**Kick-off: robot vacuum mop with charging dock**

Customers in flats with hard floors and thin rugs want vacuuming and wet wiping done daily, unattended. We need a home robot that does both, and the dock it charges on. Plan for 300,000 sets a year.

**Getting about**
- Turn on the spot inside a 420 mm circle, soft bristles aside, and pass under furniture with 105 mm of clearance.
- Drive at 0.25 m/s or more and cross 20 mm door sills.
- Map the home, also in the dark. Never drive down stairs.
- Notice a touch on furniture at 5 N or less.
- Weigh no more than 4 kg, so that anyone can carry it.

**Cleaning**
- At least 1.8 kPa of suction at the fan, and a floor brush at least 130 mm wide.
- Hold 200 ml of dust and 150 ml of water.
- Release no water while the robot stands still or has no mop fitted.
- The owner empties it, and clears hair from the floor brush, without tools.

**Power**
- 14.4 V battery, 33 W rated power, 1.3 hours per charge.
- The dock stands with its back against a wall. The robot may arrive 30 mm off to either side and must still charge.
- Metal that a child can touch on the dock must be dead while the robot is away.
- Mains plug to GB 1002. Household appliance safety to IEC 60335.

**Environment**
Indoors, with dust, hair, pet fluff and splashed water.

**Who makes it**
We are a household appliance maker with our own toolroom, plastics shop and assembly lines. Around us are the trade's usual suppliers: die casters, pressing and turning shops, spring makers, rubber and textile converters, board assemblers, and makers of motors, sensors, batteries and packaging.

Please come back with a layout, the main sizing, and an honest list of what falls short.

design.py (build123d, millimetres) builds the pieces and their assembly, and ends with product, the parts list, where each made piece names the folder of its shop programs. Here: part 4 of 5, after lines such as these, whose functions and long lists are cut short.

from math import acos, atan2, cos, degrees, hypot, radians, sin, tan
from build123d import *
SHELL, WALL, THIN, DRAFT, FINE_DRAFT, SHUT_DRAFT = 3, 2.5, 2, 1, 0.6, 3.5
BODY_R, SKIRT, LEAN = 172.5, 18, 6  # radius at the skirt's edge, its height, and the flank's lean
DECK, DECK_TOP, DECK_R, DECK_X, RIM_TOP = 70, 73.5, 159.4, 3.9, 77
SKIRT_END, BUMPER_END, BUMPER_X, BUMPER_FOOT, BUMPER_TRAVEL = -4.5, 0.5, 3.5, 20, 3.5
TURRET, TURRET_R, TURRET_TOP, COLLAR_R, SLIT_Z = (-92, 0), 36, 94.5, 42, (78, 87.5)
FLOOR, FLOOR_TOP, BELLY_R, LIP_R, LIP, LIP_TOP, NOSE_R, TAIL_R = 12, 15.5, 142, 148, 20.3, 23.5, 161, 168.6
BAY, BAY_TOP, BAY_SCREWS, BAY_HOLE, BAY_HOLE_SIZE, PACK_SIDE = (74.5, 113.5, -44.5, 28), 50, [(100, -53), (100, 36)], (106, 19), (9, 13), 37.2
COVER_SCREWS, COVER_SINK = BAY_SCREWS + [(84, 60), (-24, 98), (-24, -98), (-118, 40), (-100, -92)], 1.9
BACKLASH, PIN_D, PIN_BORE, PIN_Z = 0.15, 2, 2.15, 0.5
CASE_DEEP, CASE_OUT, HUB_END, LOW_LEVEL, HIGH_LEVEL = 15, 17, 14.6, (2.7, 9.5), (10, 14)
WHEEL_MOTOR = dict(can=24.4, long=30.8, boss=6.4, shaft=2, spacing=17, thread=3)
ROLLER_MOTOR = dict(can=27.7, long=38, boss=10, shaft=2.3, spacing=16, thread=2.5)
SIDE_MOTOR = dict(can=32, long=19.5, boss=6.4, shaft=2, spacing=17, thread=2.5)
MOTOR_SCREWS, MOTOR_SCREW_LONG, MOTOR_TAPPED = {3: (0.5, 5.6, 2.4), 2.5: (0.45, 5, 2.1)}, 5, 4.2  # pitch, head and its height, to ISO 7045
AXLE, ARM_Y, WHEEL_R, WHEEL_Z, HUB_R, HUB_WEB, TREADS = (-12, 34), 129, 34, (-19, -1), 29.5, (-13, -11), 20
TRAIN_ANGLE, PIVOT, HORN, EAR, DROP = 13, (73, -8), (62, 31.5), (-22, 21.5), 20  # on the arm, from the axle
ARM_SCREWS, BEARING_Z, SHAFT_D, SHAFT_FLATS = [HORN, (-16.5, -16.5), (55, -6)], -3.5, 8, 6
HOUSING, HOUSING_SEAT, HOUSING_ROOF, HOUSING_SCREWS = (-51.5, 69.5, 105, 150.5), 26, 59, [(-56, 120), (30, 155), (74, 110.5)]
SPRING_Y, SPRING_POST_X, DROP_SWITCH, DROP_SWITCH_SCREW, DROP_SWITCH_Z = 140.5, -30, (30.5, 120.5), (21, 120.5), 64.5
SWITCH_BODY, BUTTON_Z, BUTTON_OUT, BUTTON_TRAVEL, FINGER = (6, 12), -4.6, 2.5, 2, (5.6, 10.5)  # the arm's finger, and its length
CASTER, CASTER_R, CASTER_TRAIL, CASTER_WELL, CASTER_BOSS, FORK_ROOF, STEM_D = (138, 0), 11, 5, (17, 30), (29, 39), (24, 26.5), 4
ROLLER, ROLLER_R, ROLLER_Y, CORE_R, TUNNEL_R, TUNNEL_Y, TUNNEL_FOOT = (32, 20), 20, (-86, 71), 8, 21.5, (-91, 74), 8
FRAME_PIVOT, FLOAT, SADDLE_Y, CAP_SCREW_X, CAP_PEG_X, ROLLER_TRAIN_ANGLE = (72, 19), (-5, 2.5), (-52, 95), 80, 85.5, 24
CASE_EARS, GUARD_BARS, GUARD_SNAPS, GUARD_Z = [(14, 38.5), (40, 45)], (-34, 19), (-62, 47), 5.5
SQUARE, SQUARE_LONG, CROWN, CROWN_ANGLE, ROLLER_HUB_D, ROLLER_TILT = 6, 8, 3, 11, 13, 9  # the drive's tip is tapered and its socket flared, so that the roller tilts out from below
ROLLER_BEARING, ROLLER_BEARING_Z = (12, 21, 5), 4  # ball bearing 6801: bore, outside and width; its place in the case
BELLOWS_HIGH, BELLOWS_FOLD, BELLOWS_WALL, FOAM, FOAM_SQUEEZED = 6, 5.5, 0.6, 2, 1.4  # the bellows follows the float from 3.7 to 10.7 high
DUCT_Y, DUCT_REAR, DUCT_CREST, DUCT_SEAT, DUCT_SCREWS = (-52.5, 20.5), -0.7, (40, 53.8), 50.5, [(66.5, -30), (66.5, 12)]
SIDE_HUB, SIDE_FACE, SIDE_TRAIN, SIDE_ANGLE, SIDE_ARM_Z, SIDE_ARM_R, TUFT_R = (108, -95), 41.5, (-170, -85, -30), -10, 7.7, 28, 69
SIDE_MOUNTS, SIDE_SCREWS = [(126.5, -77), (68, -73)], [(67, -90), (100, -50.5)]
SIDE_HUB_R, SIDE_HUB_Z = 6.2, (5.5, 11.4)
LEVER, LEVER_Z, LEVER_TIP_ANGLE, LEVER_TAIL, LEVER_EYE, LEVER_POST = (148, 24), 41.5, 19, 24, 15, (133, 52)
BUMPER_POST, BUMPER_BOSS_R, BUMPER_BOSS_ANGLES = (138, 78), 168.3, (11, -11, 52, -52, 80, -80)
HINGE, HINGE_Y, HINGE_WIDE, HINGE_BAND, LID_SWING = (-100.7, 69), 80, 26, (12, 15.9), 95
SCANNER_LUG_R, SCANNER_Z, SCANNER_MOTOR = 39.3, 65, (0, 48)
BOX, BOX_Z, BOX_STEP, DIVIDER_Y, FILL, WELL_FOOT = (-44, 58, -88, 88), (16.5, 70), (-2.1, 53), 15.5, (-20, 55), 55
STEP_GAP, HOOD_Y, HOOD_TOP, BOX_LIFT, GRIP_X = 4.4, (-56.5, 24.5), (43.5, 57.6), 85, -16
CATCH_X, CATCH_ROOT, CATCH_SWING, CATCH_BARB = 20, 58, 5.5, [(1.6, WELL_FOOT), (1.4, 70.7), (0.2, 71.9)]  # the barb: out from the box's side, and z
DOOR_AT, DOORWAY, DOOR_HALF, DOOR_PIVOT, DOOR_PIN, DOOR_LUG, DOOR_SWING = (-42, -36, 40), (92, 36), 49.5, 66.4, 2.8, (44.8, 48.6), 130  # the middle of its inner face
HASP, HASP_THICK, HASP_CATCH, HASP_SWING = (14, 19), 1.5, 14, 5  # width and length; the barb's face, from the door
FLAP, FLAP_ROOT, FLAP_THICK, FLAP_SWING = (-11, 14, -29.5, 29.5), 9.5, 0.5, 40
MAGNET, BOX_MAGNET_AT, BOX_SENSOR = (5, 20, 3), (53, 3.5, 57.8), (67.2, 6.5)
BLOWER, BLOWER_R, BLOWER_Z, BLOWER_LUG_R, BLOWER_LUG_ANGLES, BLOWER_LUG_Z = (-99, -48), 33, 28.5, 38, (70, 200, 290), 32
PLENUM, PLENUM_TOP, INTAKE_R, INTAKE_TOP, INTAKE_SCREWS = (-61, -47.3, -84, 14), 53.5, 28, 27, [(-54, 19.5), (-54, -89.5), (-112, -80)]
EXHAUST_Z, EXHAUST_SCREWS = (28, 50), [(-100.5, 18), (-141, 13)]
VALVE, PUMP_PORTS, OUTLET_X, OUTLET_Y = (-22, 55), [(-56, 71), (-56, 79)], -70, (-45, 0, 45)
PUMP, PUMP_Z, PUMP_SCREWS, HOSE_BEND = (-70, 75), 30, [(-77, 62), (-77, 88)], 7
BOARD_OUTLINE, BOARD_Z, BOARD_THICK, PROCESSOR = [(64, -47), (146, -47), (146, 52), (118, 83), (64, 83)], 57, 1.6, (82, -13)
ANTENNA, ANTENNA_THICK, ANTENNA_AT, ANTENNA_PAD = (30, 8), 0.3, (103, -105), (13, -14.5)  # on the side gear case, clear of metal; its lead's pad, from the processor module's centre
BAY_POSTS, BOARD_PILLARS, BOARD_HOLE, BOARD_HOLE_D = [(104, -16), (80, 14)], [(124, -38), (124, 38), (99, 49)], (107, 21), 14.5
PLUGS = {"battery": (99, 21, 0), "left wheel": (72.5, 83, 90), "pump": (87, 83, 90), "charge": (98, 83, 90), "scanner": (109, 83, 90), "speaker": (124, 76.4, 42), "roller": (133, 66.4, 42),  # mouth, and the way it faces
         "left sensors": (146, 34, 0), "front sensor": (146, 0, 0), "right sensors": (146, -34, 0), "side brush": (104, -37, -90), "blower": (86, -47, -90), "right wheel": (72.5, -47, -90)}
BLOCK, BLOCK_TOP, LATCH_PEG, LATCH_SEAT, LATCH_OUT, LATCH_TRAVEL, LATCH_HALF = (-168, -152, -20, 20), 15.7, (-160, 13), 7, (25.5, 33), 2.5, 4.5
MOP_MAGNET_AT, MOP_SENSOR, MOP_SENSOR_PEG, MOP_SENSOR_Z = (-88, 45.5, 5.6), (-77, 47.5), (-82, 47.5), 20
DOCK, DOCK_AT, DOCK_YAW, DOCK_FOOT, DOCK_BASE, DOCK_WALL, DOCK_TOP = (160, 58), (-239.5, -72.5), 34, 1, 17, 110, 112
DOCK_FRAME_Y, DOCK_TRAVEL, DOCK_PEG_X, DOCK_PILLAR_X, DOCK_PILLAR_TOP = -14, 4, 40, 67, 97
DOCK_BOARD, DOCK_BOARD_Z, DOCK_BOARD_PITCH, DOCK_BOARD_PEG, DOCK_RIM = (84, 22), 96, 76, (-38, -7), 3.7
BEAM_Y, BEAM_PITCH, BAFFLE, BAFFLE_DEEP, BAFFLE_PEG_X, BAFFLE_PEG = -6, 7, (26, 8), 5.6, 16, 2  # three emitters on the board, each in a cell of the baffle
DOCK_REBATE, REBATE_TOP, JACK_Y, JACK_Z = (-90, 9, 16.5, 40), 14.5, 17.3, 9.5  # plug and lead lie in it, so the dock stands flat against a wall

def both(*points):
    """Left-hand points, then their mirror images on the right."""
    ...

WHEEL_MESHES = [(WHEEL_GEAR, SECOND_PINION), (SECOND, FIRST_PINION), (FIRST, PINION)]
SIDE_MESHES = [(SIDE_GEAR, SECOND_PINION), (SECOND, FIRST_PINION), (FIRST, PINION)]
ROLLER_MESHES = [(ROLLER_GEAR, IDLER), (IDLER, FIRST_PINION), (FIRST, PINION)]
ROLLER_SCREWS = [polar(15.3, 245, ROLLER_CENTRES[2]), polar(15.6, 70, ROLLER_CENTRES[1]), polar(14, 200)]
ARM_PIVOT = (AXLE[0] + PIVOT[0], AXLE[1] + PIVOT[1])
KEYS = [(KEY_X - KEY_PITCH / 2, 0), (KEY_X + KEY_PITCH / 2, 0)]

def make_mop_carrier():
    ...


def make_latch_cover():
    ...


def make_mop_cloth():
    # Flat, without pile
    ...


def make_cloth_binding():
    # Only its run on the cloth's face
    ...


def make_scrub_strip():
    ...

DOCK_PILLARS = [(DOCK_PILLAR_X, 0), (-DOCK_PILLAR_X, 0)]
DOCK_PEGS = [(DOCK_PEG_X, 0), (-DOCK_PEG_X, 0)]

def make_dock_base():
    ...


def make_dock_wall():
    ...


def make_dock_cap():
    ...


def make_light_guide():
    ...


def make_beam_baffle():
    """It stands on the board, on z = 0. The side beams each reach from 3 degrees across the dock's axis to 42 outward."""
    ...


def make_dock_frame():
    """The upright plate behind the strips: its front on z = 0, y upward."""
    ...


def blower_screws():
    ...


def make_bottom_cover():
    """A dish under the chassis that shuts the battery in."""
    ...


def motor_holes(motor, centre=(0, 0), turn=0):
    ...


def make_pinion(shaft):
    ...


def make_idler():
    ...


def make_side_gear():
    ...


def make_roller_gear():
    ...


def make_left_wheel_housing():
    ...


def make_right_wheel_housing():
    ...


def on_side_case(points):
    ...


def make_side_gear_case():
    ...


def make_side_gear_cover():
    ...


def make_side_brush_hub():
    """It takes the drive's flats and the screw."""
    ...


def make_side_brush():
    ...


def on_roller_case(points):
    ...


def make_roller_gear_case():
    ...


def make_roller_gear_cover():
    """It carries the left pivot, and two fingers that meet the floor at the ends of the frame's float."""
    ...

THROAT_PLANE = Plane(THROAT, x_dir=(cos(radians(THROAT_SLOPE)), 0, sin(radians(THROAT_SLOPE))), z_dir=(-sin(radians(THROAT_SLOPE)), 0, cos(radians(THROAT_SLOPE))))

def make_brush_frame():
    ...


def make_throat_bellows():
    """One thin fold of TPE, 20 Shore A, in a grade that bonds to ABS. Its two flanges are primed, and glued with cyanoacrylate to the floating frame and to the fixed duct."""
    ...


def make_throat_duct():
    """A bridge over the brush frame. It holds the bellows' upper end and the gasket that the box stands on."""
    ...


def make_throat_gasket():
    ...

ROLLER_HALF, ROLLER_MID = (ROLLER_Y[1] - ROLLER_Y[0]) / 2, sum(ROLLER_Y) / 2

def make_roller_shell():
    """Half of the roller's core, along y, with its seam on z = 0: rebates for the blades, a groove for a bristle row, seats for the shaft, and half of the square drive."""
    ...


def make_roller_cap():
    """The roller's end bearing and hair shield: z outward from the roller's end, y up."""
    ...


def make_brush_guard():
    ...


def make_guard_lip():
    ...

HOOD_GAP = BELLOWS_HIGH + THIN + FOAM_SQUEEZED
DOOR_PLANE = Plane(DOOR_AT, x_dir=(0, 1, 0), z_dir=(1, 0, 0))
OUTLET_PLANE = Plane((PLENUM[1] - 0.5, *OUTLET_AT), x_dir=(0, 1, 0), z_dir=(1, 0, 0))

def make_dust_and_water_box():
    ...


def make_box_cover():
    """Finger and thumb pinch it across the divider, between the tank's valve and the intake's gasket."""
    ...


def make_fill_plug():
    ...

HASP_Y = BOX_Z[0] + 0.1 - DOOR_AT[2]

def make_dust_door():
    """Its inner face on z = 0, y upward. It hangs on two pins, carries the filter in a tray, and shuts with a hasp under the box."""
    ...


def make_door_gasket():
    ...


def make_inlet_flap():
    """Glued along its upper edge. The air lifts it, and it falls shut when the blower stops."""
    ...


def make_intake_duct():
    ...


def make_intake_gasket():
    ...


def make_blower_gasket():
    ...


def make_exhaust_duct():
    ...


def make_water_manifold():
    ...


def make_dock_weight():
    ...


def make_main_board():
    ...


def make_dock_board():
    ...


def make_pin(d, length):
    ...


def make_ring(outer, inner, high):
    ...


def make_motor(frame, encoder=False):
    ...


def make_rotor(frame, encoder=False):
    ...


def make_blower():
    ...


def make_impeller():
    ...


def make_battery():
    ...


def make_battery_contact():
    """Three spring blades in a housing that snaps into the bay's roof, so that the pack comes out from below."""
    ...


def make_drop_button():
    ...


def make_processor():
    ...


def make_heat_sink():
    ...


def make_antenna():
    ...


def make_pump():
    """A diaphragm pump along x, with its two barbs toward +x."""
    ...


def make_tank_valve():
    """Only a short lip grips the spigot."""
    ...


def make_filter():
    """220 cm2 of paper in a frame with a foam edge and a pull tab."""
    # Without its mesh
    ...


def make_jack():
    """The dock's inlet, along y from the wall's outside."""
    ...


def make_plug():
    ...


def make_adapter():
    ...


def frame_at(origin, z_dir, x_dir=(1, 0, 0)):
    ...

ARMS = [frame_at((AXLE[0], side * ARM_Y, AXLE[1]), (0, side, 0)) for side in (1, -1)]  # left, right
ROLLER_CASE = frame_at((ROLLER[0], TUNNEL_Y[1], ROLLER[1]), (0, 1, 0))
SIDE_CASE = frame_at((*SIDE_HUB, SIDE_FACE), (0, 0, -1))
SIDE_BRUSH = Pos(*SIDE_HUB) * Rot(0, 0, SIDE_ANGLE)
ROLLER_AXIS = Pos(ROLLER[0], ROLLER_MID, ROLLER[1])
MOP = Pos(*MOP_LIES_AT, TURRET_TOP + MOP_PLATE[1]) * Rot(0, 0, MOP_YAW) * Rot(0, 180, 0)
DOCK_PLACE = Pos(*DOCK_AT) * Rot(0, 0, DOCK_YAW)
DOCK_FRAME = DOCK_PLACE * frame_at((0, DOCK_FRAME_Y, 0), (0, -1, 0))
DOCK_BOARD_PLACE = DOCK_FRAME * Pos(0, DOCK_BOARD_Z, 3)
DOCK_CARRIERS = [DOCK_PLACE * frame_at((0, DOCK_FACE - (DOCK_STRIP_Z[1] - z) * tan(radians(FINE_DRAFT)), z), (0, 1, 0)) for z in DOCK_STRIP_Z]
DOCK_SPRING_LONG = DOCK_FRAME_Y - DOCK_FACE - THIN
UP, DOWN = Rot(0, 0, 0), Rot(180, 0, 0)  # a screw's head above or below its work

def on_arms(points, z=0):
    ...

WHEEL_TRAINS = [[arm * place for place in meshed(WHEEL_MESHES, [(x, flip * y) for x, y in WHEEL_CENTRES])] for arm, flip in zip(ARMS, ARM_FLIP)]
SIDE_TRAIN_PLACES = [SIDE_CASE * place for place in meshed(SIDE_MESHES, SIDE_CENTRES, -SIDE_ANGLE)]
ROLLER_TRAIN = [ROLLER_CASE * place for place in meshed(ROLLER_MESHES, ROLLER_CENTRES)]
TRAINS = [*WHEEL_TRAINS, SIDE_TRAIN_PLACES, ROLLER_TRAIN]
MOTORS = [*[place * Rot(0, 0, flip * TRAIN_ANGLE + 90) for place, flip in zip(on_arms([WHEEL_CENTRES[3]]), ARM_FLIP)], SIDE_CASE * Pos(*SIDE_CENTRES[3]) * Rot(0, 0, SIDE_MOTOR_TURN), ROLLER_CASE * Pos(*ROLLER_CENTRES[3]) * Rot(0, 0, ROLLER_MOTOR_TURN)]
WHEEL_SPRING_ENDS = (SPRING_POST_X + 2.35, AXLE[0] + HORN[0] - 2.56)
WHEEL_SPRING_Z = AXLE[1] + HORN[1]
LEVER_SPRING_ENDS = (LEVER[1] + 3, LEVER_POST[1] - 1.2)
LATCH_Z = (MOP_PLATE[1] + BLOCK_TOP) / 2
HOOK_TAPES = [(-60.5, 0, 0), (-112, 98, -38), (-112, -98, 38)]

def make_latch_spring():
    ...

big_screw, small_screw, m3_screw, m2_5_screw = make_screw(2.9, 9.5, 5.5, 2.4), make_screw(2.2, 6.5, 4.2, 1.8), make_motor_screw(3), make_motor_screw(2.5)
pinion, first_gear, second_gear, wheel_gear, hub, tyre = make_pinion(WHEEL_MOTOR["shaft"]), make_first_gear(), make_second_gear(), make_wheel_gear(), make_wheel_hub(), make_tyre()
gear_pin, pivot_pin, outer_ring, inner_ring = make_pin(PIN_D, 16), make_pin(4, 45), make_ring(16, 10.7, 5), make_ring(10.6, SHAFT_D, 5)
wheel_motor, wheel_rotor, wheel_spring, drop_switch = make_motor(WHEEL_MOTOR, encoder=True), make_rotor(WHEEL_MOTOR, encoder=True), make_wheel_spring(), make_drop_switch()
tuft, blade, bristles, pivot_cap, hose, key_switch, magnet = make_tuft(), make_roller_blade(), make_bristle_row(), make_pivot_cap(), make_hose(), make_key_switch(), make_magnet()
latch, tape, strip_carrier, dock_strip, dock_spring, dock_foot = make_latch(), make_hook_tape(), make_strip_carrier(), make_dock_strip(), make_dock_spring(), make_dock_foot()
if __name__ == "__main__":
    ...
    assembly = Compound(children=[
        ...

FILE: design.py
        *[place * pivot_pin for place in on_arms([PIVOT], HOUSING[2] + 0.25 - ARM_Y)],  # Arm pivot pin
        *[arm * Pos(0, 0, BEARING_Z) * outer_ring for arm in ARMS],  # Wheel bearing outer ring
        *[arm * Pos(0, 0, BEARING_Z) * inner_ring for arm in ARMS],  # Wheel bearing inner ring
        *[place * wheel_motor for place in MOTORS[:2]],  # Wheel motor with encoder
        *[places[3] * wheel_rotor for places in WHEEL_TRAINS],  # Wheel motor rotor
        *[places[3] * pinion for places in TRAINS[:3]],  # Motor pinion
        ROLLER_TRAIN[3] * make_pinion(ROLLER_MOTOR["shaft"]),  # Roller pinion-1
        *[places[2] * first_gear for places in TRAINS],  # First gear
        *[places[1] * second_gear for places in TRAINS[:3]],  # Second gear
        *[place * Pos(0, 0, PIN_Z) * gear_pin for places in TRAINS for place in places[1:3]],  # Gear pin
        *[place * Pos(*p, THIN) * m3_screw for place in MOTORS[:2] for p in motor_holes(WHEEL_MOTOR)],  # Wheel motor screw
        *[place * Pos(*p, THIN) * m2_5_screw for place, motor in zip(MOTORS[2:], (SIDE_MOTOR, ROLLER_MOTOR)) for p in motor_holes(motor)],  # Brush motor screw
        *[arm * wheel_gear for arm in ARMS],  # Wheel gear
        *[arm * hub for arm in ARMS],  # Wheel hub
        *[arm * tyre for arm in ARMS],  # Tyre
        *[arm * Pos(0, 0, HUB_WEB[0]) * DOWN * big_screw for arm in ARMS],  # Wheel screw
        Location() * make_left_wheel_housing(),  # Left wheel housing-1
        Location() * make_right_wheel_housing(),  # Right wheel housing-1
        *[Pos(*p, HOUSING_SEAT + WALL) * big_screw for p in both(*HOUSING_SCREWS)],  # Housing screw
        *[frame_at((WHEEL_SPRING_ENDS[0], s * SPRING_Y, WHEEL_SPRING_Z), (1, 0, 0), (0, 1, 0)) * wheel_spring for s in (1, -1)],  # Wheel spring
        *[Pos(*p, DROP_SWITCH_Z) * drop_switch for p in both(DROP_SWITCH)],  # Wheel drop switch
        *[Pos(*p, DROP_SWITCH_Z) * make_drop_button() for p in both(DROP_SWITCH)],  # Wheel drop button
        *[Pos(*p, DROP_SWITCH_Z + 1.2) * small_screw for p in both(DROP_SWITCH_SCREW)],  # Sensor screw
        SIDE_CASE * make_side_gear_case(),  # Side gear case-1
        SIDE_CASE * make_side_gear_cover(),  # Side gear cover-1
        *[SIDE_CASE * Pos(*p, CASE_OUT) * small_screw for p in on_side_case(SIDE_SCREWS)],  # Side case screw
        *[Pos(*p, SIDE_FACE - CASE_DEEP) * big_screw for p in SIDE_MOUNTS],  # Side drive screw
        MOTORS[2] * make_motor(SIDE_MOTOR),  # Side brush motor-1
        SIDE_TRAIN_PLACES[3] * make_rotor(SIDE_MOTOR),  # Side brush motor rotor-1
        SIDE_TRAIN_PLACES[0] * make_side_gear(),  # Side gear-1
        SIDE_BRUSH * make_side_brush_hub(),  # Side brush hub-1
        SIDE_BRUSH * make_side_brush(),  # Side brush-1
        *[SIDE_BRUSH * Rot(0, 0, 120 * k) * tuft for k in range(3)],  # Side brush tuft
        Pos(*SIDE_HUB, SIDE_HUB_Z[0]) * DOWN * big_screw,  # Side brush screw-1
        Location() * make_brush_frame(),  # Brush frame-1
        THROAT_PLANE.location * make_throat_bellows(),  # Throat bellows-1
        Location() * make_throat_duct(),  # Throat duct-1
        THROAT_PLANE.offset(BELLOWS_HIGH + THIN).location * make_throat_gasket(),  # Throat gasket-1
        *[Pos(*p, DUCT_SEAT + THIN) * small_screw for p in DUCT_SCREWS],  # Throat duct screw
        ROLLER_CASE * make_roller_gear_case(),  # Roller gear case-1
        ROLLER_CASE * make_roller_gear_cover(),  # Roller gear cover-1
        *[ROLLER_CASE * Pos(*p, CASE_OUT) * small_screw for p in ROLLER_SCREWS],  # Roller case screw
        *[ROLLER_CASE * Pos(*p, THIN) * small_screw for p in on_roller_case(CASE_EARS)],  # Roller case screw
        MOTORS[3] * make_motor(ROLLER_MOTOR),  # Roller motor-1
        ROLLER_TRAIN[3] * make_rotor(ROLLER_MOTOR),  # Roller motor rotor-1
        ROLLER_TRAIN[1] * make_idler(),  # Idler gear-1
        ROLLER_TRAIN[0] * make_roller_gear(),  # Roller gear-1
        ROLLER_CASE * Pos(0, 0, ROLLER_BEARING_Z) * make_ring(ROLLER_BEARING[1], 15, ROLLER_BEARING[2]),  # Roller bearing outer ring-1
        ROLLER_CASE * Pos(0, 0, ROLLER_BEARING_Z) * make_ring(14.9, ROLLER_BEARING[0], ROLLER_BEARING[2]),  # Roller bearing inner ring-1
        *[ROLLER_AXIS * Rot(0, a, 0) * make_roller_shell() for a in (0, 180)],  # Roller shell
        ROLLER_AXIS * frame_at((0, -ROLLER_HALF - 6.5, 0), (0, 1, 0)) * make_pin(4, 160),  # Roller shaft-1
        *[ROLLER_AXIS * frame_at((0, 0, 0), (0, 0, s), (0, 1, 0)) * blade for s in (1, -1)],  # Roller blade
        *[ROLLER_AXIS * Rot(0, a, 0) * bristles for a in (0, 180)],  # Bristle row
        frame_at((ROLLER[0], ROLLER_Y[0], ROLLER[1]), (0, -1, 0)) * make_roller_cap(),  # Roller end cap-1
        Location() * make_brush_guard(),  # Brush guard-1
        frame_at((ROLLER[0] - 18, 0, 0), (1, 0, 0), (0, 1, 0)) * make_guard_lip(),  # Guard lip-1
        *[Pos(CAP_SCREW_X, y, FRAME_PIVOT[1] + 2.15) * pivot_cap for y in SADDLE_Y],  # Pivot cap
        *[Pos(CAP_SCREW_X, y, FRAME_PIVOT[1] + 2.15 + THIN) * small_screw for y in SADDLE_Y],  # Pivot cap screw
        Location() * make_dust_and_water_box(),  # Dust and water box-1
        Location() * make_box_cover(),  # Box cover-1
        Pos(*FILL, BOX_Z[1] + WALL) * make_fill_plug(),  # Fill plug-1
        Pos(*VALVE, BOX_Z[0]) * make_tank_valve(),  # Tank valve-1
        THROAT_PLANE.offset(HOOD_GAP + THIN).location * make_inlet_flap(),  # Inlet flap-1
        Pos(*BOX_MAGNET_AT) * magnet,  # Magnet-1
        DOOR_PLANE.location * make_dust_door(),  # Dust door-1
        DOOR_PLANE.location * make_door_gasket(),  # Door gasket-1
        DOOR_PLANE.location * make_filter(),  # Pleated filter-1
        Location() * make_intake_duct(),  # Intake duct-1
        OUTLET_PLANE.location * make_intake_gasket(),  # Intake gasket-1
        *[Pos(*p, FLOOR) * DOWN * big_screw for p in INTAKE_SCREWS],  # Duct screw
        Pos(*BLOWER, INTAKE_TOP) * make_blower_gasket(),  # Blower gasket-1
        Pos(*BLOWER, BLOWER_Z) * make_blower(),  # Blower-1
        Pos(*BLOWER, BLOWER_Z) * make_impeller(),  # Blower impeller-1
        *[Pos(*p, BLOWER_LUG_Z + THIN) * big_screw for p in blower_screws()],  # Blower screw
        Location() * make_exhaust_duct(),  # Exhaust duct-1
        *[Pos(*p, EXHAUST_Z[0] + THIN) * big_screw for p in EXHAUST_SCREWS],  # Duct screw
        Location() * make_water_manifold(),  # Water manifold-1
        Pos(*PUMP, PUMP_Z) * make_pump(),  # Water pump-1
        *[Pos(*p, PUMP_Z + 1) * big_screw for p in PUMP_SCREWS],  # Pump screw
        *[Pos(*p) * hose for p in PUMP_PORTS],  # Hose
        Pos(sum(BAY[:2]) / 2, sum(BAY[2:]) / 2, FLOOR) * make_battery(),  # Battery pack-1
        Pos(*BAY_HOLE, BAY_TOP) * make_battery_contact(),  # Battery connector-1
        Location() * make_bottom_cover(),  # Bottom cover-1
        *[Pos(*p, FLOOR - SHELL + COVER_SINK) * DOWN * small_screw for p in COVER_SCREWS],  # Bottom cover screw
        Pos(0, 0, BOARD_Z) * make_main_board(),  # Main board-1
        *[Pos(*p, BOARD_Z + BOARD_THICK) * key_switch for p in KEYS],  # Key switch
        Pos(*PROCESSOR, BOARD_Z + BOARD_THICK) * make_processor(),  # Processor module-1
        Pos(*PROCESSOR, BOARD_Z + BOARD_THICK + 3.4) * make_heat_sink(),  # Heat sink-1
        Pos(*ANTENNA_AT, SIDE_FACE) * make_antenna(),  # Radio antenna-1
        *[Pos(*p, BOARD_Z + BOARD_THICK) * small_screw for p in BAY_POSTS + BOARD_PILLARS],  # Board screw
        MOP * make_mop_carrier(),  # Mop carrier-1
        *[MOP * Pos(LATCH_PEG[0], 0, LATCH_Z) * turn * latch for turn in (UP, DOWN)],  # Mop latch
        MOP * frame_at((LATCH_PEG[0], -LATCH_SEAT, LATCH_Z), (0, 1, 0)) * make_latch_spring(),  # Latch spring-1
        MOP * make_latch_cover(),  # Latch cover-1
        MOP * Pos(*MOP_MAGNET_AT) * Rot(0, 0, 90) * magnet,  # Magnet-2
        *[MOP * Pos(x, y) * Rot(0, 0, turn) * tape for x, y, turn in HOOK_TAPES],  # Hook and loop tape
        MOP * make_mop_cloth(),  # Mop cloth-1
        MOP * make_cloth_binding(),  # Cloth binding-1
        MOP * make_scrub_strip(),  # Scrub strip-1
        DOCK_PLACE * make_dock_base(),  # Dock base-1
        DOCK_PLACE * make_dock_wall(),  # Dock wall-1
        DOCK_PLACE * make_dock_cap(),  # Dock cap-1
        DOCK_PLACE * make_light_guide(),  # Dock light guide-1
        *[DOCK_PLACE * Pos(*p, DOCK_PILLAR_TOP - WALL) * DOWN * big_screw for p in DOCK_PILLARS],  # Dock screw
        DOCK_FRAME * make_dock_frame(),  # Dock frame-1
        DOCK_BOARD_PLACE * make_dock_board(),  # Beacon board-1
        DOCK_BOARD_PLACE * Pos(0, BEAM_Y, BOARD_THICK) * make_beam_baffle(),  # Beam baffle-1
        *[DOCK_BOARD_PLACE * Pos(s * DOCK_BOARD_PITCH / 2, 0, BOARD_THICK) * small_screw for s in (1, -1)],  # Beacon board screw
        *[place * strip_carrier for place in DOCK_CARRIERS],  # Strip carrier
        *[place * dock_strip for place in DOCK_CARRIERS],  # Dock strip
        *[place * Pos(*p, THIN) * dock_spring for place in DOCK_CARRIERS for p in DOCK_PEGS],  # Dock spring
        DOCK_PLACE * Pos(0, 2, DOCK_FOOT + WALL) * make_dock_weight(),  # Dock weight-1
        *[DOCK_PLACE * Pos(x, y) * dock_foot for x in (-32, 32) for y in (-17, 10.5)],  # Dock foot
        DOCK_PLACE * Pos(0, JACK_Y, JACK_Z) * make_jack(),  # Dock jack-1
        DOCK_PLACE * Pos(0, JACK_Y, JACK_Z) * make_plug(),  # Adapter plug-1
        DOCK_PLACE * Pos(10, 95) * make_adapter(),  # Mains adapter-1
    ])

    def made(name, material, finish, **more):
        return name, {"folder": name.lower().replace(" ", "_"), "material": material, "finish": finish, **more}

    def bought(name, what, finish=None, grams=None, **more):
        return name, {"bought": what, **({"finish": finish} if finish else {}), **({"grams": grams} if grams else {}), **more}

    def copies(name, *numbers):
        return [f"{name}-{n}" for n in numbers]

    def upto(name, count):
        return copies(name, *range(1, count + 1))

    def point(place, x=0, y=0, z=0):
        return [round(v, 3) for v in (place * Pos(x, y, z)).position]

    def way(place, x, y, z):
        return [round(b - a, 4) for a, b in zip(place.position, (place * Pos(x, y, z)).position)]

    def tapped(motor):
        return [{"male": False, "d": motor["thread"], "pitch": MOTOR_SCREWS[motor["thread"]][0], "from": [x, y, 0], "to": [x, y, -MOTOR_TAPPED]} for x, y in motor_holes(motor)]

    WHITE, GREY, BLACK, POM = "white plastic", "#b9bcc0 plastic", "black plastic", "acetal (POM)"
    WHEEL_MOTOR_NAME = "brushed DC motor 370, 14.4 V 5 W, 5.5 mN m at 5500 rpm, with knurled D shaft, magnetic encoder and suppression capacitors"
    ROLLER_MOTOR_NAME = "brushed DC motor 385, 14.4 V 10 W, 10 mN m at 11000 rpm, with knurled D shaft and suppression capacitors"
    SIDE_MOTOR_NAME = "flat brushed DC motor 500, 14.4 V 1.5 W, 1.6 mN m at 8000 rpm, with knurled D shaft and suppression capacitors"
    BLOWER_NAME = "brushless blower motor with centrifugal fan, 14.4 V 20 W, 2100 Pa, 16000 rpm, with driver and Hall sensor speed output"
    SCANNER_NAME = "360 degree laser distance scanner 5 V 2 W, with belt drive motor and optical index encoder"
    SWITCH_NAME = "micro switch 30 V 0.1 A with sprung button, on its board"
    pieces = dict([
        *[made(n, "ABS", WHITE) for n in ("Chassis", "Top shell", "Vent wall", "Lid hinge", "Turret guard", "Bumper", "Bumper keeper", "Bottom cover", "Water manifold", "Mop carrier", "Latch cover", "Dock base", "Dock cap", "Strip carrier", "Dock frame")],
        *[made(n, "ABS", "#eef1f3 plastic") for n in ("Lid", "Rear cover")],
        *[made(n, "ABS", GREY) for n in ("Left wheel housing", "Right wheel housing", "Brush frame", "Brush guard", "Pivot cap", "Throat duct", "Intake duct", "Exhaust duct")],
        *[made(n, "PC-ABS", GREY) for n in ("Left gear arm", "Right gear arm", "Left arm cover", "Right arm cover", "Side gear case", "Side gear cover", "Roller gear case", "Roller gear cover")],
        *[made(n, POM, "#f3f0e6 plastic") for n in ("First gear", "Wheel gear", "Side gear", "Roller gear", "Roller end cap", "Bumper lever", "Caster fork", "Wheel hub", "Side brush hub")],
        *[made(n, "PA6", "#e4d9b8 plastic") for n in ("Motor pinion", "Roller pinion", "Second gear", "Idler gear")],
        *[made(n, "ABS", "#1d2a30 plastic") for n in ("Dust and water box", "Box cover", "Dust door")],
        *[made(n, "spring steel", "zinc steel") for n in ("Wheel spring", "Lever spring", "Dock spring")],
        *[made(n, "foam", "black foam") for n in ("Throat gasket", "Door gasket", "Intake gasket", "Blower gasket")],
        *[made(n, "silicone", WHITE) for n in ("Key pad", "Fill plug")],
        *[made(n, "rubber EPDM", "grey rubber") for n in ("Roller blade", "Guard lip", "Inlet flap", "Dock foot")], made("Throat bellows", "TPE", "grey rubber"),
        *[made(n, "FR4", "green") for n in ("Main board", "Beacon board")],
        made("Latch spring", "stainless steel 304", "stainless steel"), made("Rub strip", "rubber EPDM", "#ece9dc plastic"), made("Infrared window", "PC", BLACK), made("Dock wall", "PC", BLACK), made("Beam baffle", "ABS", BLACK), made("Dock light guide", "PC", "clear"),
        made("Tyre", "TPE", "black rubber"), made("Side brush", "TPE", WHITE), made("Caster roller", "PA6", BLACK), made("Roller shell", "ABS", "#e8622c plastic"), made("Mop latch", "ABS", "#e8391c plastic"),
        made("Caster stem", "cold-heading steel C10C", "zinc steel"), made("Dock weight", "galvanised steel DX51D", "zinc steel"),
        made("Charging contact", "brass C260", "nickel", set=True), made("Dock strip", "brass C260", "brass", set=True),
        made("Mop cloth", "fabric", "#8d8d86 fabric"), made("Scrub strip", "fabric", "#d9d9c8 fabric"),
        *[bought(n, "TAPPING 2.9x9.5") for n in ("Body screw", "Vent wall screw", "Wheel screw", "Housing screw", "Side drive screw", "Side brush screw", "Duct screw", "Blower screw", "Pump screw", "Dock screw")],
        *[bought(n, "TAPPING 2.2x6.5") for n in ("Rear cover screw", "Turret screw", "Bumper screw", "Lever screw", "Sensor screw", "Arm screw", "Side case screw", "Roller case screw", "Pivot cap screw", "Throat duct screw", "Mop sensor screw", "Bottom cover screw", "Board screw", "Beacon board screw")],
        bought("Wheel motor screw", "ISO7045 M3x5"), bought("Brush motor screw", "ISO7045 M2.5x5"),  # with a thread-locking patch
        bought("Lever washer", "ISO7089 M2.5"), bought("Caster ring", "ORING 3.2x0.7"),
        *[bought(n, f"ground steel axle {size}, knurled at one end", "stainless steel", material="stainless steel 420") for n, size in (("Gear pin", "2 x 16"), ("Arm pivot pin", "4 x 45"), ("Caster axle", "2 x 20"))],
        bought("Roller shaft", "ground steel rod 4 h9 x 160", "stainless steel", material="stainless steel 304"), bought("Wheel bearing outer ring", "BEARING 688"), bought("Wheel bearing inner ring", "BEARING 688"),
        bought("Roller bearing outer ring", "BEARING 6801"), bought("Roller bearing inner ring", "BEARING 6801"),  # sealed and greased for life
        bought("Wheel motor with encoder", WHEEL_MOTOR_NAME, "zinc steel", 42, threads=tapped(WHEEL_MOTOR)), bought("Wheel motor rotor", WHEEL_MOTOR_NAME, "steel", 18),
        bought("Roller motor", ROLLER_MOTOR_NAME, "zinc steel", 52, threads=tapped(ROLLER_MOTOR)), bought("Roller motor rotor", ROLLER_MOTOR_NAME, "steel", 28),
        bought("Side brush motor", SIDE_MOTOR_NAME, "zinc steel", 30, threads=tapped(SIDE_MOTOR)), bought("Side brush motor rotor", SIDE_MOTOR_NAME, "steel", 15),
        bought("Blower", BLOWER_NAME, BLACK, 130), bought("Blower impeller", BLOWER_NAME, GREY, 30),
        bought("Laser scanner base", SCANNER_NAME, BLACK, 120), bought("Laser scanner belt", SCANNER_NAME, "black rubber", 1), bought("Laser scanner head", SCANNER_NAME, "#3a2426 plastic", 79),
        bought("Water pump", "diaphragm water pump 5 V 0.6 W, with check valves and suppression capacitor", WHITE, 22), bought("Hose", "silicone hose 3 x 5", "clear", 0.4, material="silicone", tube=5),
        bought("Tank valve", "self-closing silicone tank valve", WHITE, 0.3, material="silicone"), bought("Pleated filter", "pleated E11 filter cartridge 88 x 32 x 13, with prefilter mesh, foam edge and pull tab", "white paper", 11),
        bought("Magnet", "neodymium magnet 20 x 5 x 3, N42, nickel plated", "nickel", 2.3),
        bought("Battery pack", "lithium-ion battery 4S1P 18650, 14.4 V 3.2 Ah, 4.5 A continuous, with protection board, thermistor and contact pads", "#2a62c4 plastic", 200),
        bought("Battery connector", "snap-in battery connector, 3 spring blades, 30 V 6 A, on a lead with a keyed plug", BLACK, 2, material="PA6"),
        bought("Processor module", "shielded quad-core processor module 30 x 30, 5 V 1.5 W, with memory and 2.4 GHz radio", "nickel", 7), bought("Heat sink", "heat sink 28 x 28 x 6, with thermal tape", "black anodised", material="aluminium 6063-T6"),
        bought("Radio antenna", "self-adhesive foil antenna 30 x 8 for 2.4 GHz, on a 1.13 coaxial lead", BLACK, 0.5),
        bought("Cliff sensor", "infrared cliff sensor 3.3 V", BLACK, 3), bought("Bumper light gate", "slotted light gate 3.3 V", BLACK, 1), bought("Front infrared sensor", "infrared obstacle sensor and beacon receiver 3.3 V", BLACK, 5),
        bought("Wheel drop switch", SWITCH_NAME, BLACK, 1.4), bought("Wheel drop button", SWITCH_NAME, WHITE, 0.1), bought("Key switch", "tactile switch 6 x 6 x 5, 32 V 50 mA", BLACK, 0.3), bought("Speaker", "loudspeaker 23 mm, 8 ohm 1 W", BLACK, 7),
        bought("Side brush tuft", "nylon bristle tuft", "#cfd0cc plastic", 0.3, material="PA6", flexible=True), bought("Bristle row", "nylon bristle strip, 13 high, on a backing of 2.4 x 3.2", BLACK, 3, material="PA6"),
        bought("Cloth binding", "woven binding tape, 5 wide", "#7c7c76 fabric", 1, material="fabric"), bought("Mop sensor", "Hall switch 5 V with open-drain output, on its board", BLACK, 0.5),
        bought("Hook and loop tape", "self-adhesive hook tape with its sew-on loop tape, 9 x 80", "white fabric", 0.5, material="fabric"),
        bought("Dock jack", "DC jack 5.5 x 2.1, 30 V 3 A", BLACK, 2), bought("Adapter plug", "angled DC plug 5.5 x 2.1, moulded on the adapter's lead", WHITE, 4), bought("Mains adapter", "plug-in adapter, output 20 V 1.2 A, double insulated", WHITE, 95),
    ])

    X, Y, Z, BACK, RIGHT, BELOW = [1, 0, 0], [0, 1, 0], [0, 0, 1], [-1, 0, 0], [0, -1, 0], [0, 0, -1]
    SIDES = [(1, "left", 1), (2, "right", -1)]
    DOCK_OUT, DOCK_IN = way(DOCK_PLACE, 0, -1, 0), way(DOCK_PLACE, 0, 1, 0)
    MOP_ACROSS = way(MOP, 0, 1, 0)

    def pair(name, n):
        return copies(name, 2 * n - 1, 2 * n)

    def hinge_on(name, on, at, axis, **more):
        return {"name": name, "type": "hinge", "on": on, "moves": name, "at": list(at), "axis": axis, **more}

    def slide_on(name, on, at, axis, stroke, **more):
        return {"name": name, "type": "slide", "on": on, "moves": name, "at": list(at), "axis": axis, "range": stroke, **more}

    def gearing(names, gears, on, places, meshes, axis):
        """The hinges of a train from its output to its rotor, and the meshes between them."""
        joints.extend(hinge_on(name, on, point(place), axis) for name, place in zip(names, places))
        couples.extend({"follows": names[k + 1], "drive": names[k], "ratio": -wheel[0] / pinion[0], "between": [gears[k + 1], gears[k]]} for k, (wheel, pinion) in enumerate(meshes))

    bodies = {
        "chassis": ["Chassis-1"],
        "lid": ["Lid-1", *upto("Lid hinge", 2)],
        "bumper": ["Bumper-1", "Rub strip-1", "Infrared window-1", "Bumper keeper-1", *upto("Bumper screw", 6)],
        "caster swivel": ["Caster fork-1", "Caster stem-1", "Caster ring-1", "Caster axle-1"], "caster roller": ["Caster roller-1"],
        "side brush": ["Side gear-1", "Side brush hub-1", "Side brush-1", *upto("Side brush tuft", 3), "Side brush screw-1"],
        "side second gear": ["Second gear-3"], "side first gear": ["First gear-3"], "side rotor": ["Motor pinion-3", "Side brush motor rotor-1"],
        "brush frame": ["Brush frame-1", "Throat bellows-1", "Roller gear case-1", "Roller bearing outer ring-1", "Roller gear cover-1", *upto("Roller case screw", 5), "Roller motor-1", *pair("Gear pin", 4), *pair("Brush motor screw", 2), "Roller end cap-1", "Brush guard-1", "Guard lip-1"],
        "roller": ["Roller gear-1", "Roller bearing inner ring-1", "Roller shaft-1", *upto("Roller shell", 2), *upto("Roller blade", 2), *upto("Bristle row", 2)],
        "roller idler": ["Idler gear-1"], "roller first gear": ["First gear-4"], "roller rotor": ["Roller pinion-1", "Roller motor rotor-1"],
        "blower": ["Blower impeller-1"], "scanner": ["Laser scanner head-1"],
        "box": ["Dust and water box-1", "Box cover-1", "Fill plug-1", "Tank valve-1", "Inlet flap-1", "Magnet-1"], "dust door": ["Dust door-1", "Door gasket-1", "Pleated filter-1"],
        "mop carrier": ["Mop carrier-1", "Latch cover-1", "Latch spring-1", "Magnet-2", *upto("Hook and loop tape", 3), "Mop cloth-1", "Cloth binding-1", "Scrub strip-1"],
        "lower dock strip": ["Strip carrier-1", "Dock strip-1", *pair("Dock spring", 1)], "upper dock strip": ["Strip carrier-2", "Dock strip-2", *pair("Dock spring", 2)],
    }
    catches = {f"{side} box catch": CATCH_SWING for _, side, _ in SIDES}
    limbs = [{"name": f"{side} box catch", "of": "Top shell-1", "box": [[CATCH_X - 5.5, s * 89.7 - 2, CATCH_ROOT + 0.2], [CATCH_X + 5.5, s * 89.7 + 2, DECK_TOP]], "at": [CATCH_X, s * 90.3, CATCH_ROOT], "axis": [-s, 0, 0], "range": [0, CATCH_SWING]}
             for _, side, s in SIDES]

    limbs += [{"name": "door hasp", "of": "Dust door-1", "box": [[-HASP[0], HASP_Y - 1, 0.3], [HASP[0], HASP_Y + HASP_THICK + 0.5, HASP[1] + 1]], "at": point(DOOR_PLANE.location, 0, HASP_Y + HASP_THICK / 2, 0.3), "axis": Y, "range": [0, HASP_SWING]},
              {"name": "inlet flap", "of": "Inlet flap-1", "box": [[FLAP[0] - 1, FLAP[2] - 1, -1], [FLAP_ROOT, FLAP[3] + 1, 1]], "at": point(THROAT_PLANE.location, FLAP_ROOT, 0, HOOD_GAP + THIN + FLAP_THICK), "axis": Y, "range": [0, FLAP_SWING]}]
    joints = [
        slide_on("mop carrier", "chassis", (*TURRET, TURRET_TOP), Z, [0, 250], loose=True),
        hinge_on("lid", "chassis", (HINGE[0], 0, HINGE[1]), RIGHT, range=[0, LID_SWING], holds_by="hand"),
        slide_on("box", "chassis", (0, 0, BOX_Z[0]), Z, [0, BOX_LIFT], comes_out=True, holds_by="hand", after={"lid": LID_SWING, **catches}),
        hinge_on("dust door", "box", (*DOOR_AT[:2], DOOR_PIVOT), Y, range=[0, DOOR_SWING], holds_by="hand", after={"lid": LID_SWING, **catches, "box": BOX_LIFT, "door hasp": HASP_SWING}),
        slide_on("bumper", "chassis", (BUMPER_POST[0], 0, SKIRT + 1), BACK, [0, BUMPER_TRAVEL]),
        hinge_on("caster swivel", "chassis", (*CASTER, CASTER_BOSS[0]), Z),
        hinge_on("caster roller", "caster swivel", (CASTER[0] - CASTER_TRAIL, 0, CASTER_R), Y),
        hinge_on("brush frame", "chassis", (FRAME_PIVOT[0], 0, FRAME_PIVOT[1]), Y, range=list(FLOAT), holds_by="load", lifted=True),
        hinge_on("blower", "chassis", (*BLOWER, BLOWER_Z + 17), Z),
        hinge_on("scanner", "chassis", (*TURRET, SCANNER_Z - 4), Z),
    ]
    couples, springs, followers = [], [], []
    stops = [{"joint": "box", "at": 0, "between": ["Dust and water box-1", "Chassis-1"]}, {"joint": "lid", "at": 0, "between": ["Lid-1", "Top shell-1"]}, {"joint": "lid", "at": LID_SWING, "between": ["Lid hinge-1", "Rear cover-1"]},
             {"joint": "dust door", "at": 0, "between": ["Door gasket-1", "Dust and water box-1"]}, {"joint": "dust door", "at": DOOR_SWING, "between": ["Dust door-1", "Box cover-1"]},
             {"joint": "bumper", "at": 0, "between": ["Bumper keeper-1", "Chassis-1"]}, {"joint": "bumper", "at": BUMPER_TRAVEL, "between": ["Bumper-1", "Chassis-1"]},
             *[{"joint": "brush frame", "at": at, "between": ["Roller gear cover-1", "Chassis-1"]} for at in FLOAT]]
    for n, side, s in SIDES:
        arm, lever_name, latch_name, strip_name = f"{side} arm", f"{side} bumper lever", f"{side} mop latch", ("lower dock strip", "upper dock strip")[n - 1]
        names = [f"{side} wheel", f"{side} second gear", f"{side} first gear", f"{side} rotor"]
        gears = [f"Wheel gear-{n}", f"Second gear-{n}", f"First gear-{n}", f"Motor pinion-{n}"]
        bodies |= {arm: [f"{side.title()} gear arm-1", f"{side.title()} arm cover-1", *copies("Arm screw", 3 * n - 2, 3 * n - 1, 3 * n), f"Arm pivot pin-{n}", f"Wheel bearing outer ring-{n}", f"Wheel motor with encoder-{n}", *pair("Gear pin", n), *pair("Wheel motor screw", n)],
                   names[0]: [gears[0], f"Wheel hub-{n}", f"Tyre-{n}", f"Wheel screw-{n}", f"Wheel bearing inner ring-{n}"], names[1]: [gears[1]], names[2]: [gears[2]], names[3]: [gears[3], f"Wheel motor rotor-{n}"],
                   f"{side} drop button": [f"Wheel drop button-{n}"], lever_name: [f"Bumper lever-{n}"], latch_name: [f"Mop latch-{n}"]}
        joints += [hinge_on(arm, "chassis", (ARM_PIVOT[0], s * ARM_Y, ARM_PIVOT[1]), RIGHT, range=[0, DROP], holds_by="load", lifted=True),
                   slide_on(f"{side} drop button", "chassis", (DROP_SWITCH[0], s * DROP_SWITCH[1], DROP_SWITCH_Z + BUTTON_Z), BACK, [0, BUTTON_TRAVEL]),
                   hinge_on(lever_name, "chassis", (LEVER[0], s * LEVER[1], LEVER_Z), [0, 0, s], range=[0, 10]),
                   slide_on(latch_name, "mop carrier", point(MOP, LATCH_PEG[0], s * LATCH_PEG[1], LATCH_Z), [-s * v for v in MOP_ACROSS], [0, LATCH_TRAVEL]),
                   slide_on(strip_name, "chassis", point(DOCK_CARRIERS[n - 1]), DOCK_IN, [0, DOCK_TRAVEL])]
        gearing(names, gears, arm, WHEEL_TRAINS[n - 1], WHEEL_MESHES, Y)
        followers += [{"joint": lever_name, "between": [f"Bumper lever-{n}", "Bumper-1"], "toward": -1}, {"joint": f"{side} drop button", "between": [f"Wheel drop button-{n}", f"{side.title()} gear arm-1"], "toward": -1}]
        stops += [{"joint": arm, "at": 0, "between": [f"{side.title()} gear arm-1", f"{side.title()} wheel housing-1"]}, {"joint": arm, "at": DROP, "between": [f"{side.title()} gear arm-1", "Chassis-1"]},
                  *[{"joint": latch_name, "at": at, "between": [f"Mop latch-{n}", "Mop carrier-1"]} for at in (0, LATCH_TRAVEL)],
                  {"joint": strip_name, "at": 0, "between": [f"Strip carrier-{n}", "Dock wall-1"]}, {"joint": strip_name, "at": DOCK_TRAVEL, "between": [f"Strip carrier-{n}", "Dock frame-1"]}]
        springs += [{"copy": f"Wheel spring-{n}", "from": ["chassis", [WHEEL_SPRING_ENDS[0], s * SPRING_Y, WHEEL_SPRING_Z]], "to": [arm, [WHEEL_SPRING_ENDS[1], s * SPRING_Y, WHEEL_SPRING_Z]]},
                    {"copy": f"Lever spring-{n}", "from": [lever_name, [LEVER_POST[0], s * LEVER_SPRING_ENDS[0], LEVER_Z]], "to": ["chassis", [LEVER_POST[0], s * LEVER_SPRING_ENDS[1], LEVER_Z]]},
                    *[{"copy": name, "from": [strip_name, point(DOCK_CARRIERS[n - 1], *p, THIN)], "to": ["chassis", point(DOCK_CARRIERS[n - 1], *p, THIN + DOCK_SPRING_LONG)]} for name, p in zip(pair("Dock spring", n), DOCK_PEGS)]]
    springs.append({"copy": "Latch spring-1", "from": ["right mop latch", point(MOP, LATCH_PEG[0], -LATCH_SEAT, LATCH_Z)], "to": ["left mop latch", point(MOP, LATCH_PEG[0], LATCH_SEAT, LATCH_Z)]})
    gearing(["side brush", "side second gear", "side first gear", "side rotor"], ["Side gear-1", "Second gear-3", "First gear-3", "Motor pinion-3"], "chassis", SIDE_TRAIN_PLACES, SIDE_MESHES, Z)
    gearing(["roller", "roller idler", "roller first gear", "roller rotor"], ["Roller gear-1", "Idler gear-1", "First gear-4", "Roller pinion-1"], "brush frame", ROLLER_TRAIN, ROLLER_MESHES, Y)

    # Welds are ultrasonic, drawn as welded, without their energy directors
    joins = [
        *[[f"Charging contact-{n}", "Vent wall-1", "stake"] for n in (1, 2)], *[[f"Dock strip-{n}", f"Strip carrier-{n}", "stake"] for n in (1, 2)],
        *[[f"Lid hinge-{n}", "Lid-1", "weld"] for n in (1, 2)], ["Key pad-1", "Top shell-1", "press"], *[[f"Key switch-{n}", "Main board-1", "solder"] for n in (1, 2)],
        ["Processor module-1", "Main board-1", "solder"], ["Heat sink-1", "Processor module-1", "glue"], ["Radio antenna-1", "Side gear case-1", "glue"],
        ["Rub strip-1", "Bumper-1", "glue"], ["Infrared window-1", "Bumper-1", "glue"], ["Speaker-1", "Chassis-1", "glue"],
        ["Battery connector-1", "Chassis-1", "snap"], ["Water manifold-1", "Chassis-1", "weld"],
        ["Caster stem-1", "Caster fork-1", "press"], ["Caster axle-1", "Caster fork-1", "press"],
        *[[pin, case, "press"] for n, case in enumerate(["Left gear arm-1", "Right gear arm-1", "Side gear case-1", "Roller gear case-1"], 1) for pin in pair("Gear pin", n)],
        *[[f"Motor pinion-{n}", rotor, "press"] for n, rotor in enumerate(["Wheel motor rotor-1", "Wheel motor rotor-2", "Side brush motor rotor-1"], 1)], ["Roller pinion-1", "Roller motor rotor-1", "press"],
        *[join for n, side, _ in SIDES for join in ([f"Arm pivot pin-{n}", f"{side.title()} gear arm-1", "press"], [f"Wheel bearing outer ring-{n}", f"{side.title()} gear arm-1", "press"], [f"Tyre-{n}", f"Wheel hub-{n}", "overmould"],
                                                    [f"Roller blade-{n}", f"Roller shell-{n}", "glue"], [f"Bristle row-{n}", f"Roller shell-{n}", "glue"], [f"Hose-{n}", "Water pump-1", "press"], [f"Hose-{n}", "Chassis-1", "press"])],
        *[["Side brush-1", name, "overmould"] for name in ("Side brush hub-1", *upto("Side brush tuft", 3))],
        ["Roller bearing outer ring-1", "Roller gear case-1", "press"], ["Roller bearing inner ring-1", "Roller gear-1", "press"],
        ["Roller shell-1", "Roller shell-2", "weld"], ["Roller shaft-1", "Roller shell-1", "glue"], ["Brush guard-1", "Brush frame-1", "snap"], ["Guard lip-1", "Brush guard-1", "glue"],
        ["Box cover-1", "Dust and water box-1", "weld"], ["Fill plug-1", "Box cover-1", "press"], ["Tank valve-1", "Dust and water box-1", "press"],
        ["Inlet flap-1", "Dust and water box-1", "glue"], ["Magnet-1", "Dust and water box-1", "glue"], ["Door gasket-1", "Dust door-1", "glue"], ["Pleated filter-1", "Dust door-1", "press"],
        ["Throat bellows-1", "Brush frame-1", "glue"], ["Throat bellows-1", "Throat duct-1", "glue"], ["Throat gasket-1", "Throat duct-1", "glue"],
        ["Intake gasket-1", "Intake duct-1", "glue"], ["Blower gasket-1", "Intake duct-1", "glue"],
        ["Latch cover-1", "Mop carrier-1", "weld"], *[join for name in upto("Hook and loop tape", 3) for join in ([name, "Mop carrier-1", "glue"], [name, "Mop cloth-1", "sew"])], ["Scrub strip-1", "Mop cloth-1", "sew"],
        ["Cloth binding-1", "Mop cloth-1", "sew"], ["Magnet-2", "Mop carrier-1", "glue"],
        ["Dock wall-1", "Dock base-1", "press"], ["Dock cap-1", "Dock wall-1", "press"], ["Dock frame-1", "Dock base-1", "press"], ["Beacon board-1", "Dock frame-1", "press"], ["Beam baffle-1", "Beacon board-1", "press"],
        *[[name, f"Strip carrier-{n}", "press"] for n in (1, 2) for name in pair("Dock spring", n)],
        ["Dock light guide-1", "Dock cap-1", "glue"], *[[name, "Dock base-1", "glue"] for name in ("Dock jack-1", "Dock weight-1", *upto("Dock foot", 4))],
        ["Adapter plug-1", "Dock jack-1", "press"],  # the jack's contact spring holds the plug
    ]

    def put(names, side=None, travel=30, **more):
        return {"put": [names] if isinstance(names, str) else names, **({"from": side, "travel": travel} if side else {}), **more}

    def group(name, *steps):
        return {"group": name, "steps": list(steps)}

    def wheel_module(n, side, s):
        out, inward = [0, s, 0], [0, -s, 0]
        return [group(f"{side} wheel", put(f"Wheel hub-{n}"), put(f"Tyre-{n}", in_place="poured")),  # injected round the hub
                group(f"{side} arm", put(f"{side.title()} gear arm-1"), put([f"Wheel bearing outer ring-{n}", f"Wheel bearing inner ring-{n}"], out), put([f"Wheel motor with encoder-{n}", f"Wheel motor rotor-{n}"], inward),
                      put(pair("Wheel motor screw", n), out), put(f"Motor pinion-{n}", out), put(pair("Gear pin", n), out), put(f"First gear-{n}", out), put(f"Wheel gear-{n}", out, 35), put(f"Second gear-{n}", out),
                      put(f"{side.title()} arm cover-1", out), put(copies("Arm screw", 3 * n - 2, 3 * n - 1, 3 * n), out), put(f"Arm pivot pin-{n}", out, 50), put(f"@{side} wheel", inward), put(f"Wheel screw-{n}", inward)),
                put(f"@{side} arm", Z, 90), put(f"{side.title()} wheel housing-1", Z, 60), put(copies("Housing screw", 3 * n - 2, 3 * n - 1, 3 * n), Z, 60), put(f"Wheel spring-{n}", Z),
                put([f"Wheel drop switch-{n}", f"Wheel drop button-{n}"], Z), put(f"Sensor screw-{7 + n}", Z)]

    order = [
        put("Chassis-1"), put("Water manifold-1", BELOW), put("Battery connector-1", BELOW, 50), put(upto("Cliff sensor", 4), Z, 70), put(copies("Sensor screw", 4, 5, 6, 7), Z, 60), put("Speaker-1", Z, 60),
        put("Mop sensor-1", Z, 60), put("Mop sensor screw-1", Z, 60),
        group("caster", put("Caster fork-1"), put("Caster stem-1", BELOW, 40), put("Caster roller-1", BELOW), put("Caster axle-1", Y), put("Caster ring-1", Z)), put("@caster", BELOW, 40),
        group("intake", put("Intake duct-1"), put("Intake gasket-1", X), put("Blower gasket-1", Z)), put("@intake", Z, 60), put(upto("Duct screw", 3), BELOW),
        put(["Blower-1", "Blower impeller-1"], Z, 50), put(upto("Blower screw", 3), Z, 50), put("Exhaust duct-1", Z, 50), put(copies("Duct screw", 4, 5), Z, 50),
        put("Water pump-1", Z, 50), put(upto("Pump screw", 2), Z, 50), put(upto("Hose", 2), in_place="threaded"),  # the hoses are bent and pushed on at both ends
        group("vent wall", put("Vent wall-1"), put(upto("Charging contact", 2), BACK)), put("@vent wall", Z, 60), put(upto("Vent wall screw", 4), path=[[0, 0, 10], [4, 0, 0], [0, 0, 40]]),
        group("roller", put("Roller shell-1"), put("Roller shaft-1", BELOW), put(upto("Roller blade", 2), BELOW), put("Roller shell-2", BELOW), put("Bristle row-1", Z), put("Bristle row-2", BELOW), put("Roller end cap-1", RIGHT)),
        group("roller drive", put("Roller gear case-1"), put(["Roller bearing outer ring-1", "Roller bearing inner ring-1"], Y), put(["Roller motor-1", "Roller motor rotor-1"], RIGHT),
              put(pair("Brush motor screw", 2), Y), put("Roller pinion-1", Y), put(pair("Gear pin", 4), Y), put("First gear-4", Y), put("Roller gear-1", Y), put("Idler gear-1", Y)),
        group("brush frame", put("Brush frame-1"), put("Throat bellows-1", Z), put("@roller drive", Y, 60), put(copies("Roller case screw", 4, 5), Y), put("Roller gear cover-1", Y), put(upto("Roller case screw", 3), Y)),
        put("@brush frame", Z, 70), put(upto("Pivot cap", 2), Z, 60), put(upto("Pivot cap screw", 2), Z, 60),
        group("throat", put("Throat duct-1"), put("Throat gasket-1", Z)), put("@throat", Z, 60), put(upto("Throat duct screw", 2), Z),
        group("side drive", put("Side gear case-1"), put(["Side brush motor-1", "Side brush motor rotor-1"], Z), put(pair("Brush motor screw", 1), BELOW), put("Motor pinion-3", BELOW), put(pair("Gear pin", 3), BELOW), put("First gear-3", BELOW),
              put("Side gear-1", BELOW), put("Second gear-3", BELOW), put("Side gear cover-1", BELOW), put(upto("Side case screw", 2), BELOW)), put("@side drive", Z, 70), put(upto("Side drive screw", 2), Z, 60),
        *[step for entry in SIDES for step in wheel_module(*entry)],
        put(upto("Bumper light gate", 2), Z, 40), put("Front infrared sensor-1", Z, 40), put(upto("Sensor screw", 3), Z, 40),
        *[put(f"Bumper lever-{n}", Z, 40, turn={"at": [LEVER[0], s * LEVER[1], LEVER_Z], "axis": Z, "angle": -5 * s}) for n, _, s in SIDES], put(upto("Lever washer", 2), Z, 40), put(upto("Lever screw", 2), Z, 40), put(upto("Lever spring", 2), Z, 40),
        group("main board", put("Main board-1"), put(upto("Key switch", 2), Z), put("Processor module-1", Z), put("Heat sink-1", Z)), put("@main board", Z), put(upto("Board screw", 5), Z), put("Radio antenna-1", Z, 40),
        group("lid", put("Lid-1"), put(upto("Lid hinge", 2), BELOW)),
        group("top", put("Top shell-1"), put("Key pad-1", BELOW), put("Turret guard-1", Z), put(["Laser scanner base-1", "Laser scanner belt-1", "Laser scanner head-1"], BELOW, 50), put(upto("Turret screw", 4), BELOW),
              put("@lid", Z, 40), put("Rear cover-1", Z), put(upto("Rear cover screw", 4), BELOW)),
        group("dust door", put("Dust door-1"), put("Door gasket-1", X), put("Pleated filter-1", X)),
        group("box", put("Dust and water box-1"), put("Tank valve-1", BELOW), put("Magnet-1", BELOW), put("Inlet flap-1", Z),
              put("@dust door", Z, turn={"at": [*DOOR_AT[:2], DOOR_PIVOT], "axis": Y, "angle": 90}), put("Box cover-1", Z), put("Fill plug-1", Z)), put("@box", Z, 70),
        put("@top", Z, 70), put(upto("Body screw", 5), BELOW, 60),
        group("bumper", put("Bumper-1"), put("Infrared window-1", BACK), put("Rub strip-1", Z, 70)), put("@bumper", X, 180), put("Bumper keeper-1", BELOW), put(upto("Bumper screw", 6), BELOW),
        put("Battery pack-1", BELOW, 50), put("Bottom cover-1", BELOW), put(upto("Bottom cover screw", len(COVER_SCREWS)), BELOW),
        # The roller goes in from below as its owner puts it in: square first and tilted, then swung up
        put("@roller", turn={"at": [ROLLER[0], ROLLER_Y[1] + SQUARE_LONG - CROWN - 0.5, ROLLER[1]], "axis": X, "angle": ROLLER_TILT}, path=[way(Rot(ROLLER_TILT, 0, 0), 0, -SQUARE_LONG, 0), [0, 0, -45]]),
        group("guard", put("Brush guard-1"), put("Guard lip-1", BELOW)), put("@guard", BELOW),
        group("side brush", put(["Side brush hub-1", *upto("Side brush tuft", 3)]), put("Side brush-1", in_place="poured")), put("@side brush", BELOW), put("Side brush screw-1", BELOW),  # the arms are injected round hub and tufts
        group("mop cloth", put("Mop cloth-1"), put("Scrub strip-1", Z), put("Cloth binding-1", Z), put(upto("Hook and loop tape", 3), BELOW)),
        group("mop", put("Mop carrier-1"), put("Magnet-2", BELOW), put(upto("Mop latch", 2), BELOW), put("Latch spring-1", BELOW), put("Latch cover-1", BELOW), put("@mop cloth", Z)), put("@mop", Z),
        *[group(f"strip {n}", put(f"Strip carrier-{n}"), put(f"Dock strip-{n}", DOCK_OUT), put(pair("Dock spring", n), DOCK_IN)) for n in (1, 2)],
        group("dock frame", put("Dock frame-1"), put("Beacon board-1", DOCK_OUT), put(upto("Beacon board screw", 2), DOCK_OUT), put("Beam baffle-1", DOCK_OUT)),
        group("dock wall", put("Dock wall-1"), *[put(f"@strip {n}", path=[[15 * v for v in DOCK_IN], [0, 0, 90]]) for n in (1, 2)], put("@dock frame", path=[[12 * v for v in DOCK_IN], [0, 0, 115]])),
        group("dock cap", put("Dock cap-1"), put("Dock light guide-1", BELOW)),
        group("dock", put("Dock base-1"), put(upto("Dock foot", 4), BELOW), put("Dock weight-1", Z, 100), put("Dock jack-1", Z), put("@dock wall", Z, 100), put("@dock cap", Z, 40), put(upto("Dock screw", 2), BELOW, 110), put("Adapter plug-1", DOCK_IN)),
        put("@dock", BACK, 60), put("Mains adapter-1", Z),
    ]
    dock_copies = ["Dock base-1", "Dock wall-1", "Dock cap-1", "Dock light guide-1", *upto("Dock screw", 2), "Dock frame-1", "Beacon board-1", "Beam baffle-1", *upto("Beacon board screw", 2), *upto("Strip carrier", 2), *upto("Dock strip", 2),
                   *upto("Dock spring", 4), "Dock weight-1", *upto("Dock foot", 4), "Dock jack-1", "Adapter plug-1", "Mains adapter-1"]

    def lead(d, finish, *corners, ends_on="chassis"):
        """A cable along straight runs, bent round each corner at 3.4 diameters; its last bend hangs free if its end moves."""
        corners = [Vector(*c) for c in corners]
        runs = [(b - a).normalized() for a, b in zip(corners, corners[1:])]
        marks = [(corners[0], runs[0])]
        for corner, before, after in zip(corners[1:], runs, runs[1:]):
            short = 3.4 * d * tan(radians(before.get_angle(after)) / 2)
            marks += [(corner - before * short, before), (corner + after * short, after)]
        marks = marks[:None if ends_on == "chassis" else -1] + [(corners[-1], runs[-1])]
        return {"d": d, "finish": f"{finish} rubber", "through": [[ends_on if at is corners[-1] else "chassis", [round(v, 2) for v in at], [round(v, 3) for v in heading]] for at, heading in marks]}

    def cores(d, colour, *corners, **words):
        """A lead and its black return, side by side."""
        return [lead(d, finish, *[Vector(*c) + Vector(1, -1, 1) * (0.36 * s * d) for c in corners[:-1]], Vector(*corners[-1]) + Vector(1, -1, 0) * (0.36 * s * d), **words) for finish, s in ((colour, 1), ("black", -1))]

    def plug(name, out, across=0):
        """The mouth of one of the main board's sockets, and a corner in front of it."""
        x, y, facing = PLUGS[name]
        return [point(Pos(x, y, BOARD_Z + BOARD_THICK + 2.5) * Rot(0, 0, facing), reach, across) for reach in (0, out)]

    def under(corners, z):
        return [*corners, (*corners[-1][:2], z)]

    def in_dock(*corners):
        return [point(DOCK_PLACE, *c) for c in corners]
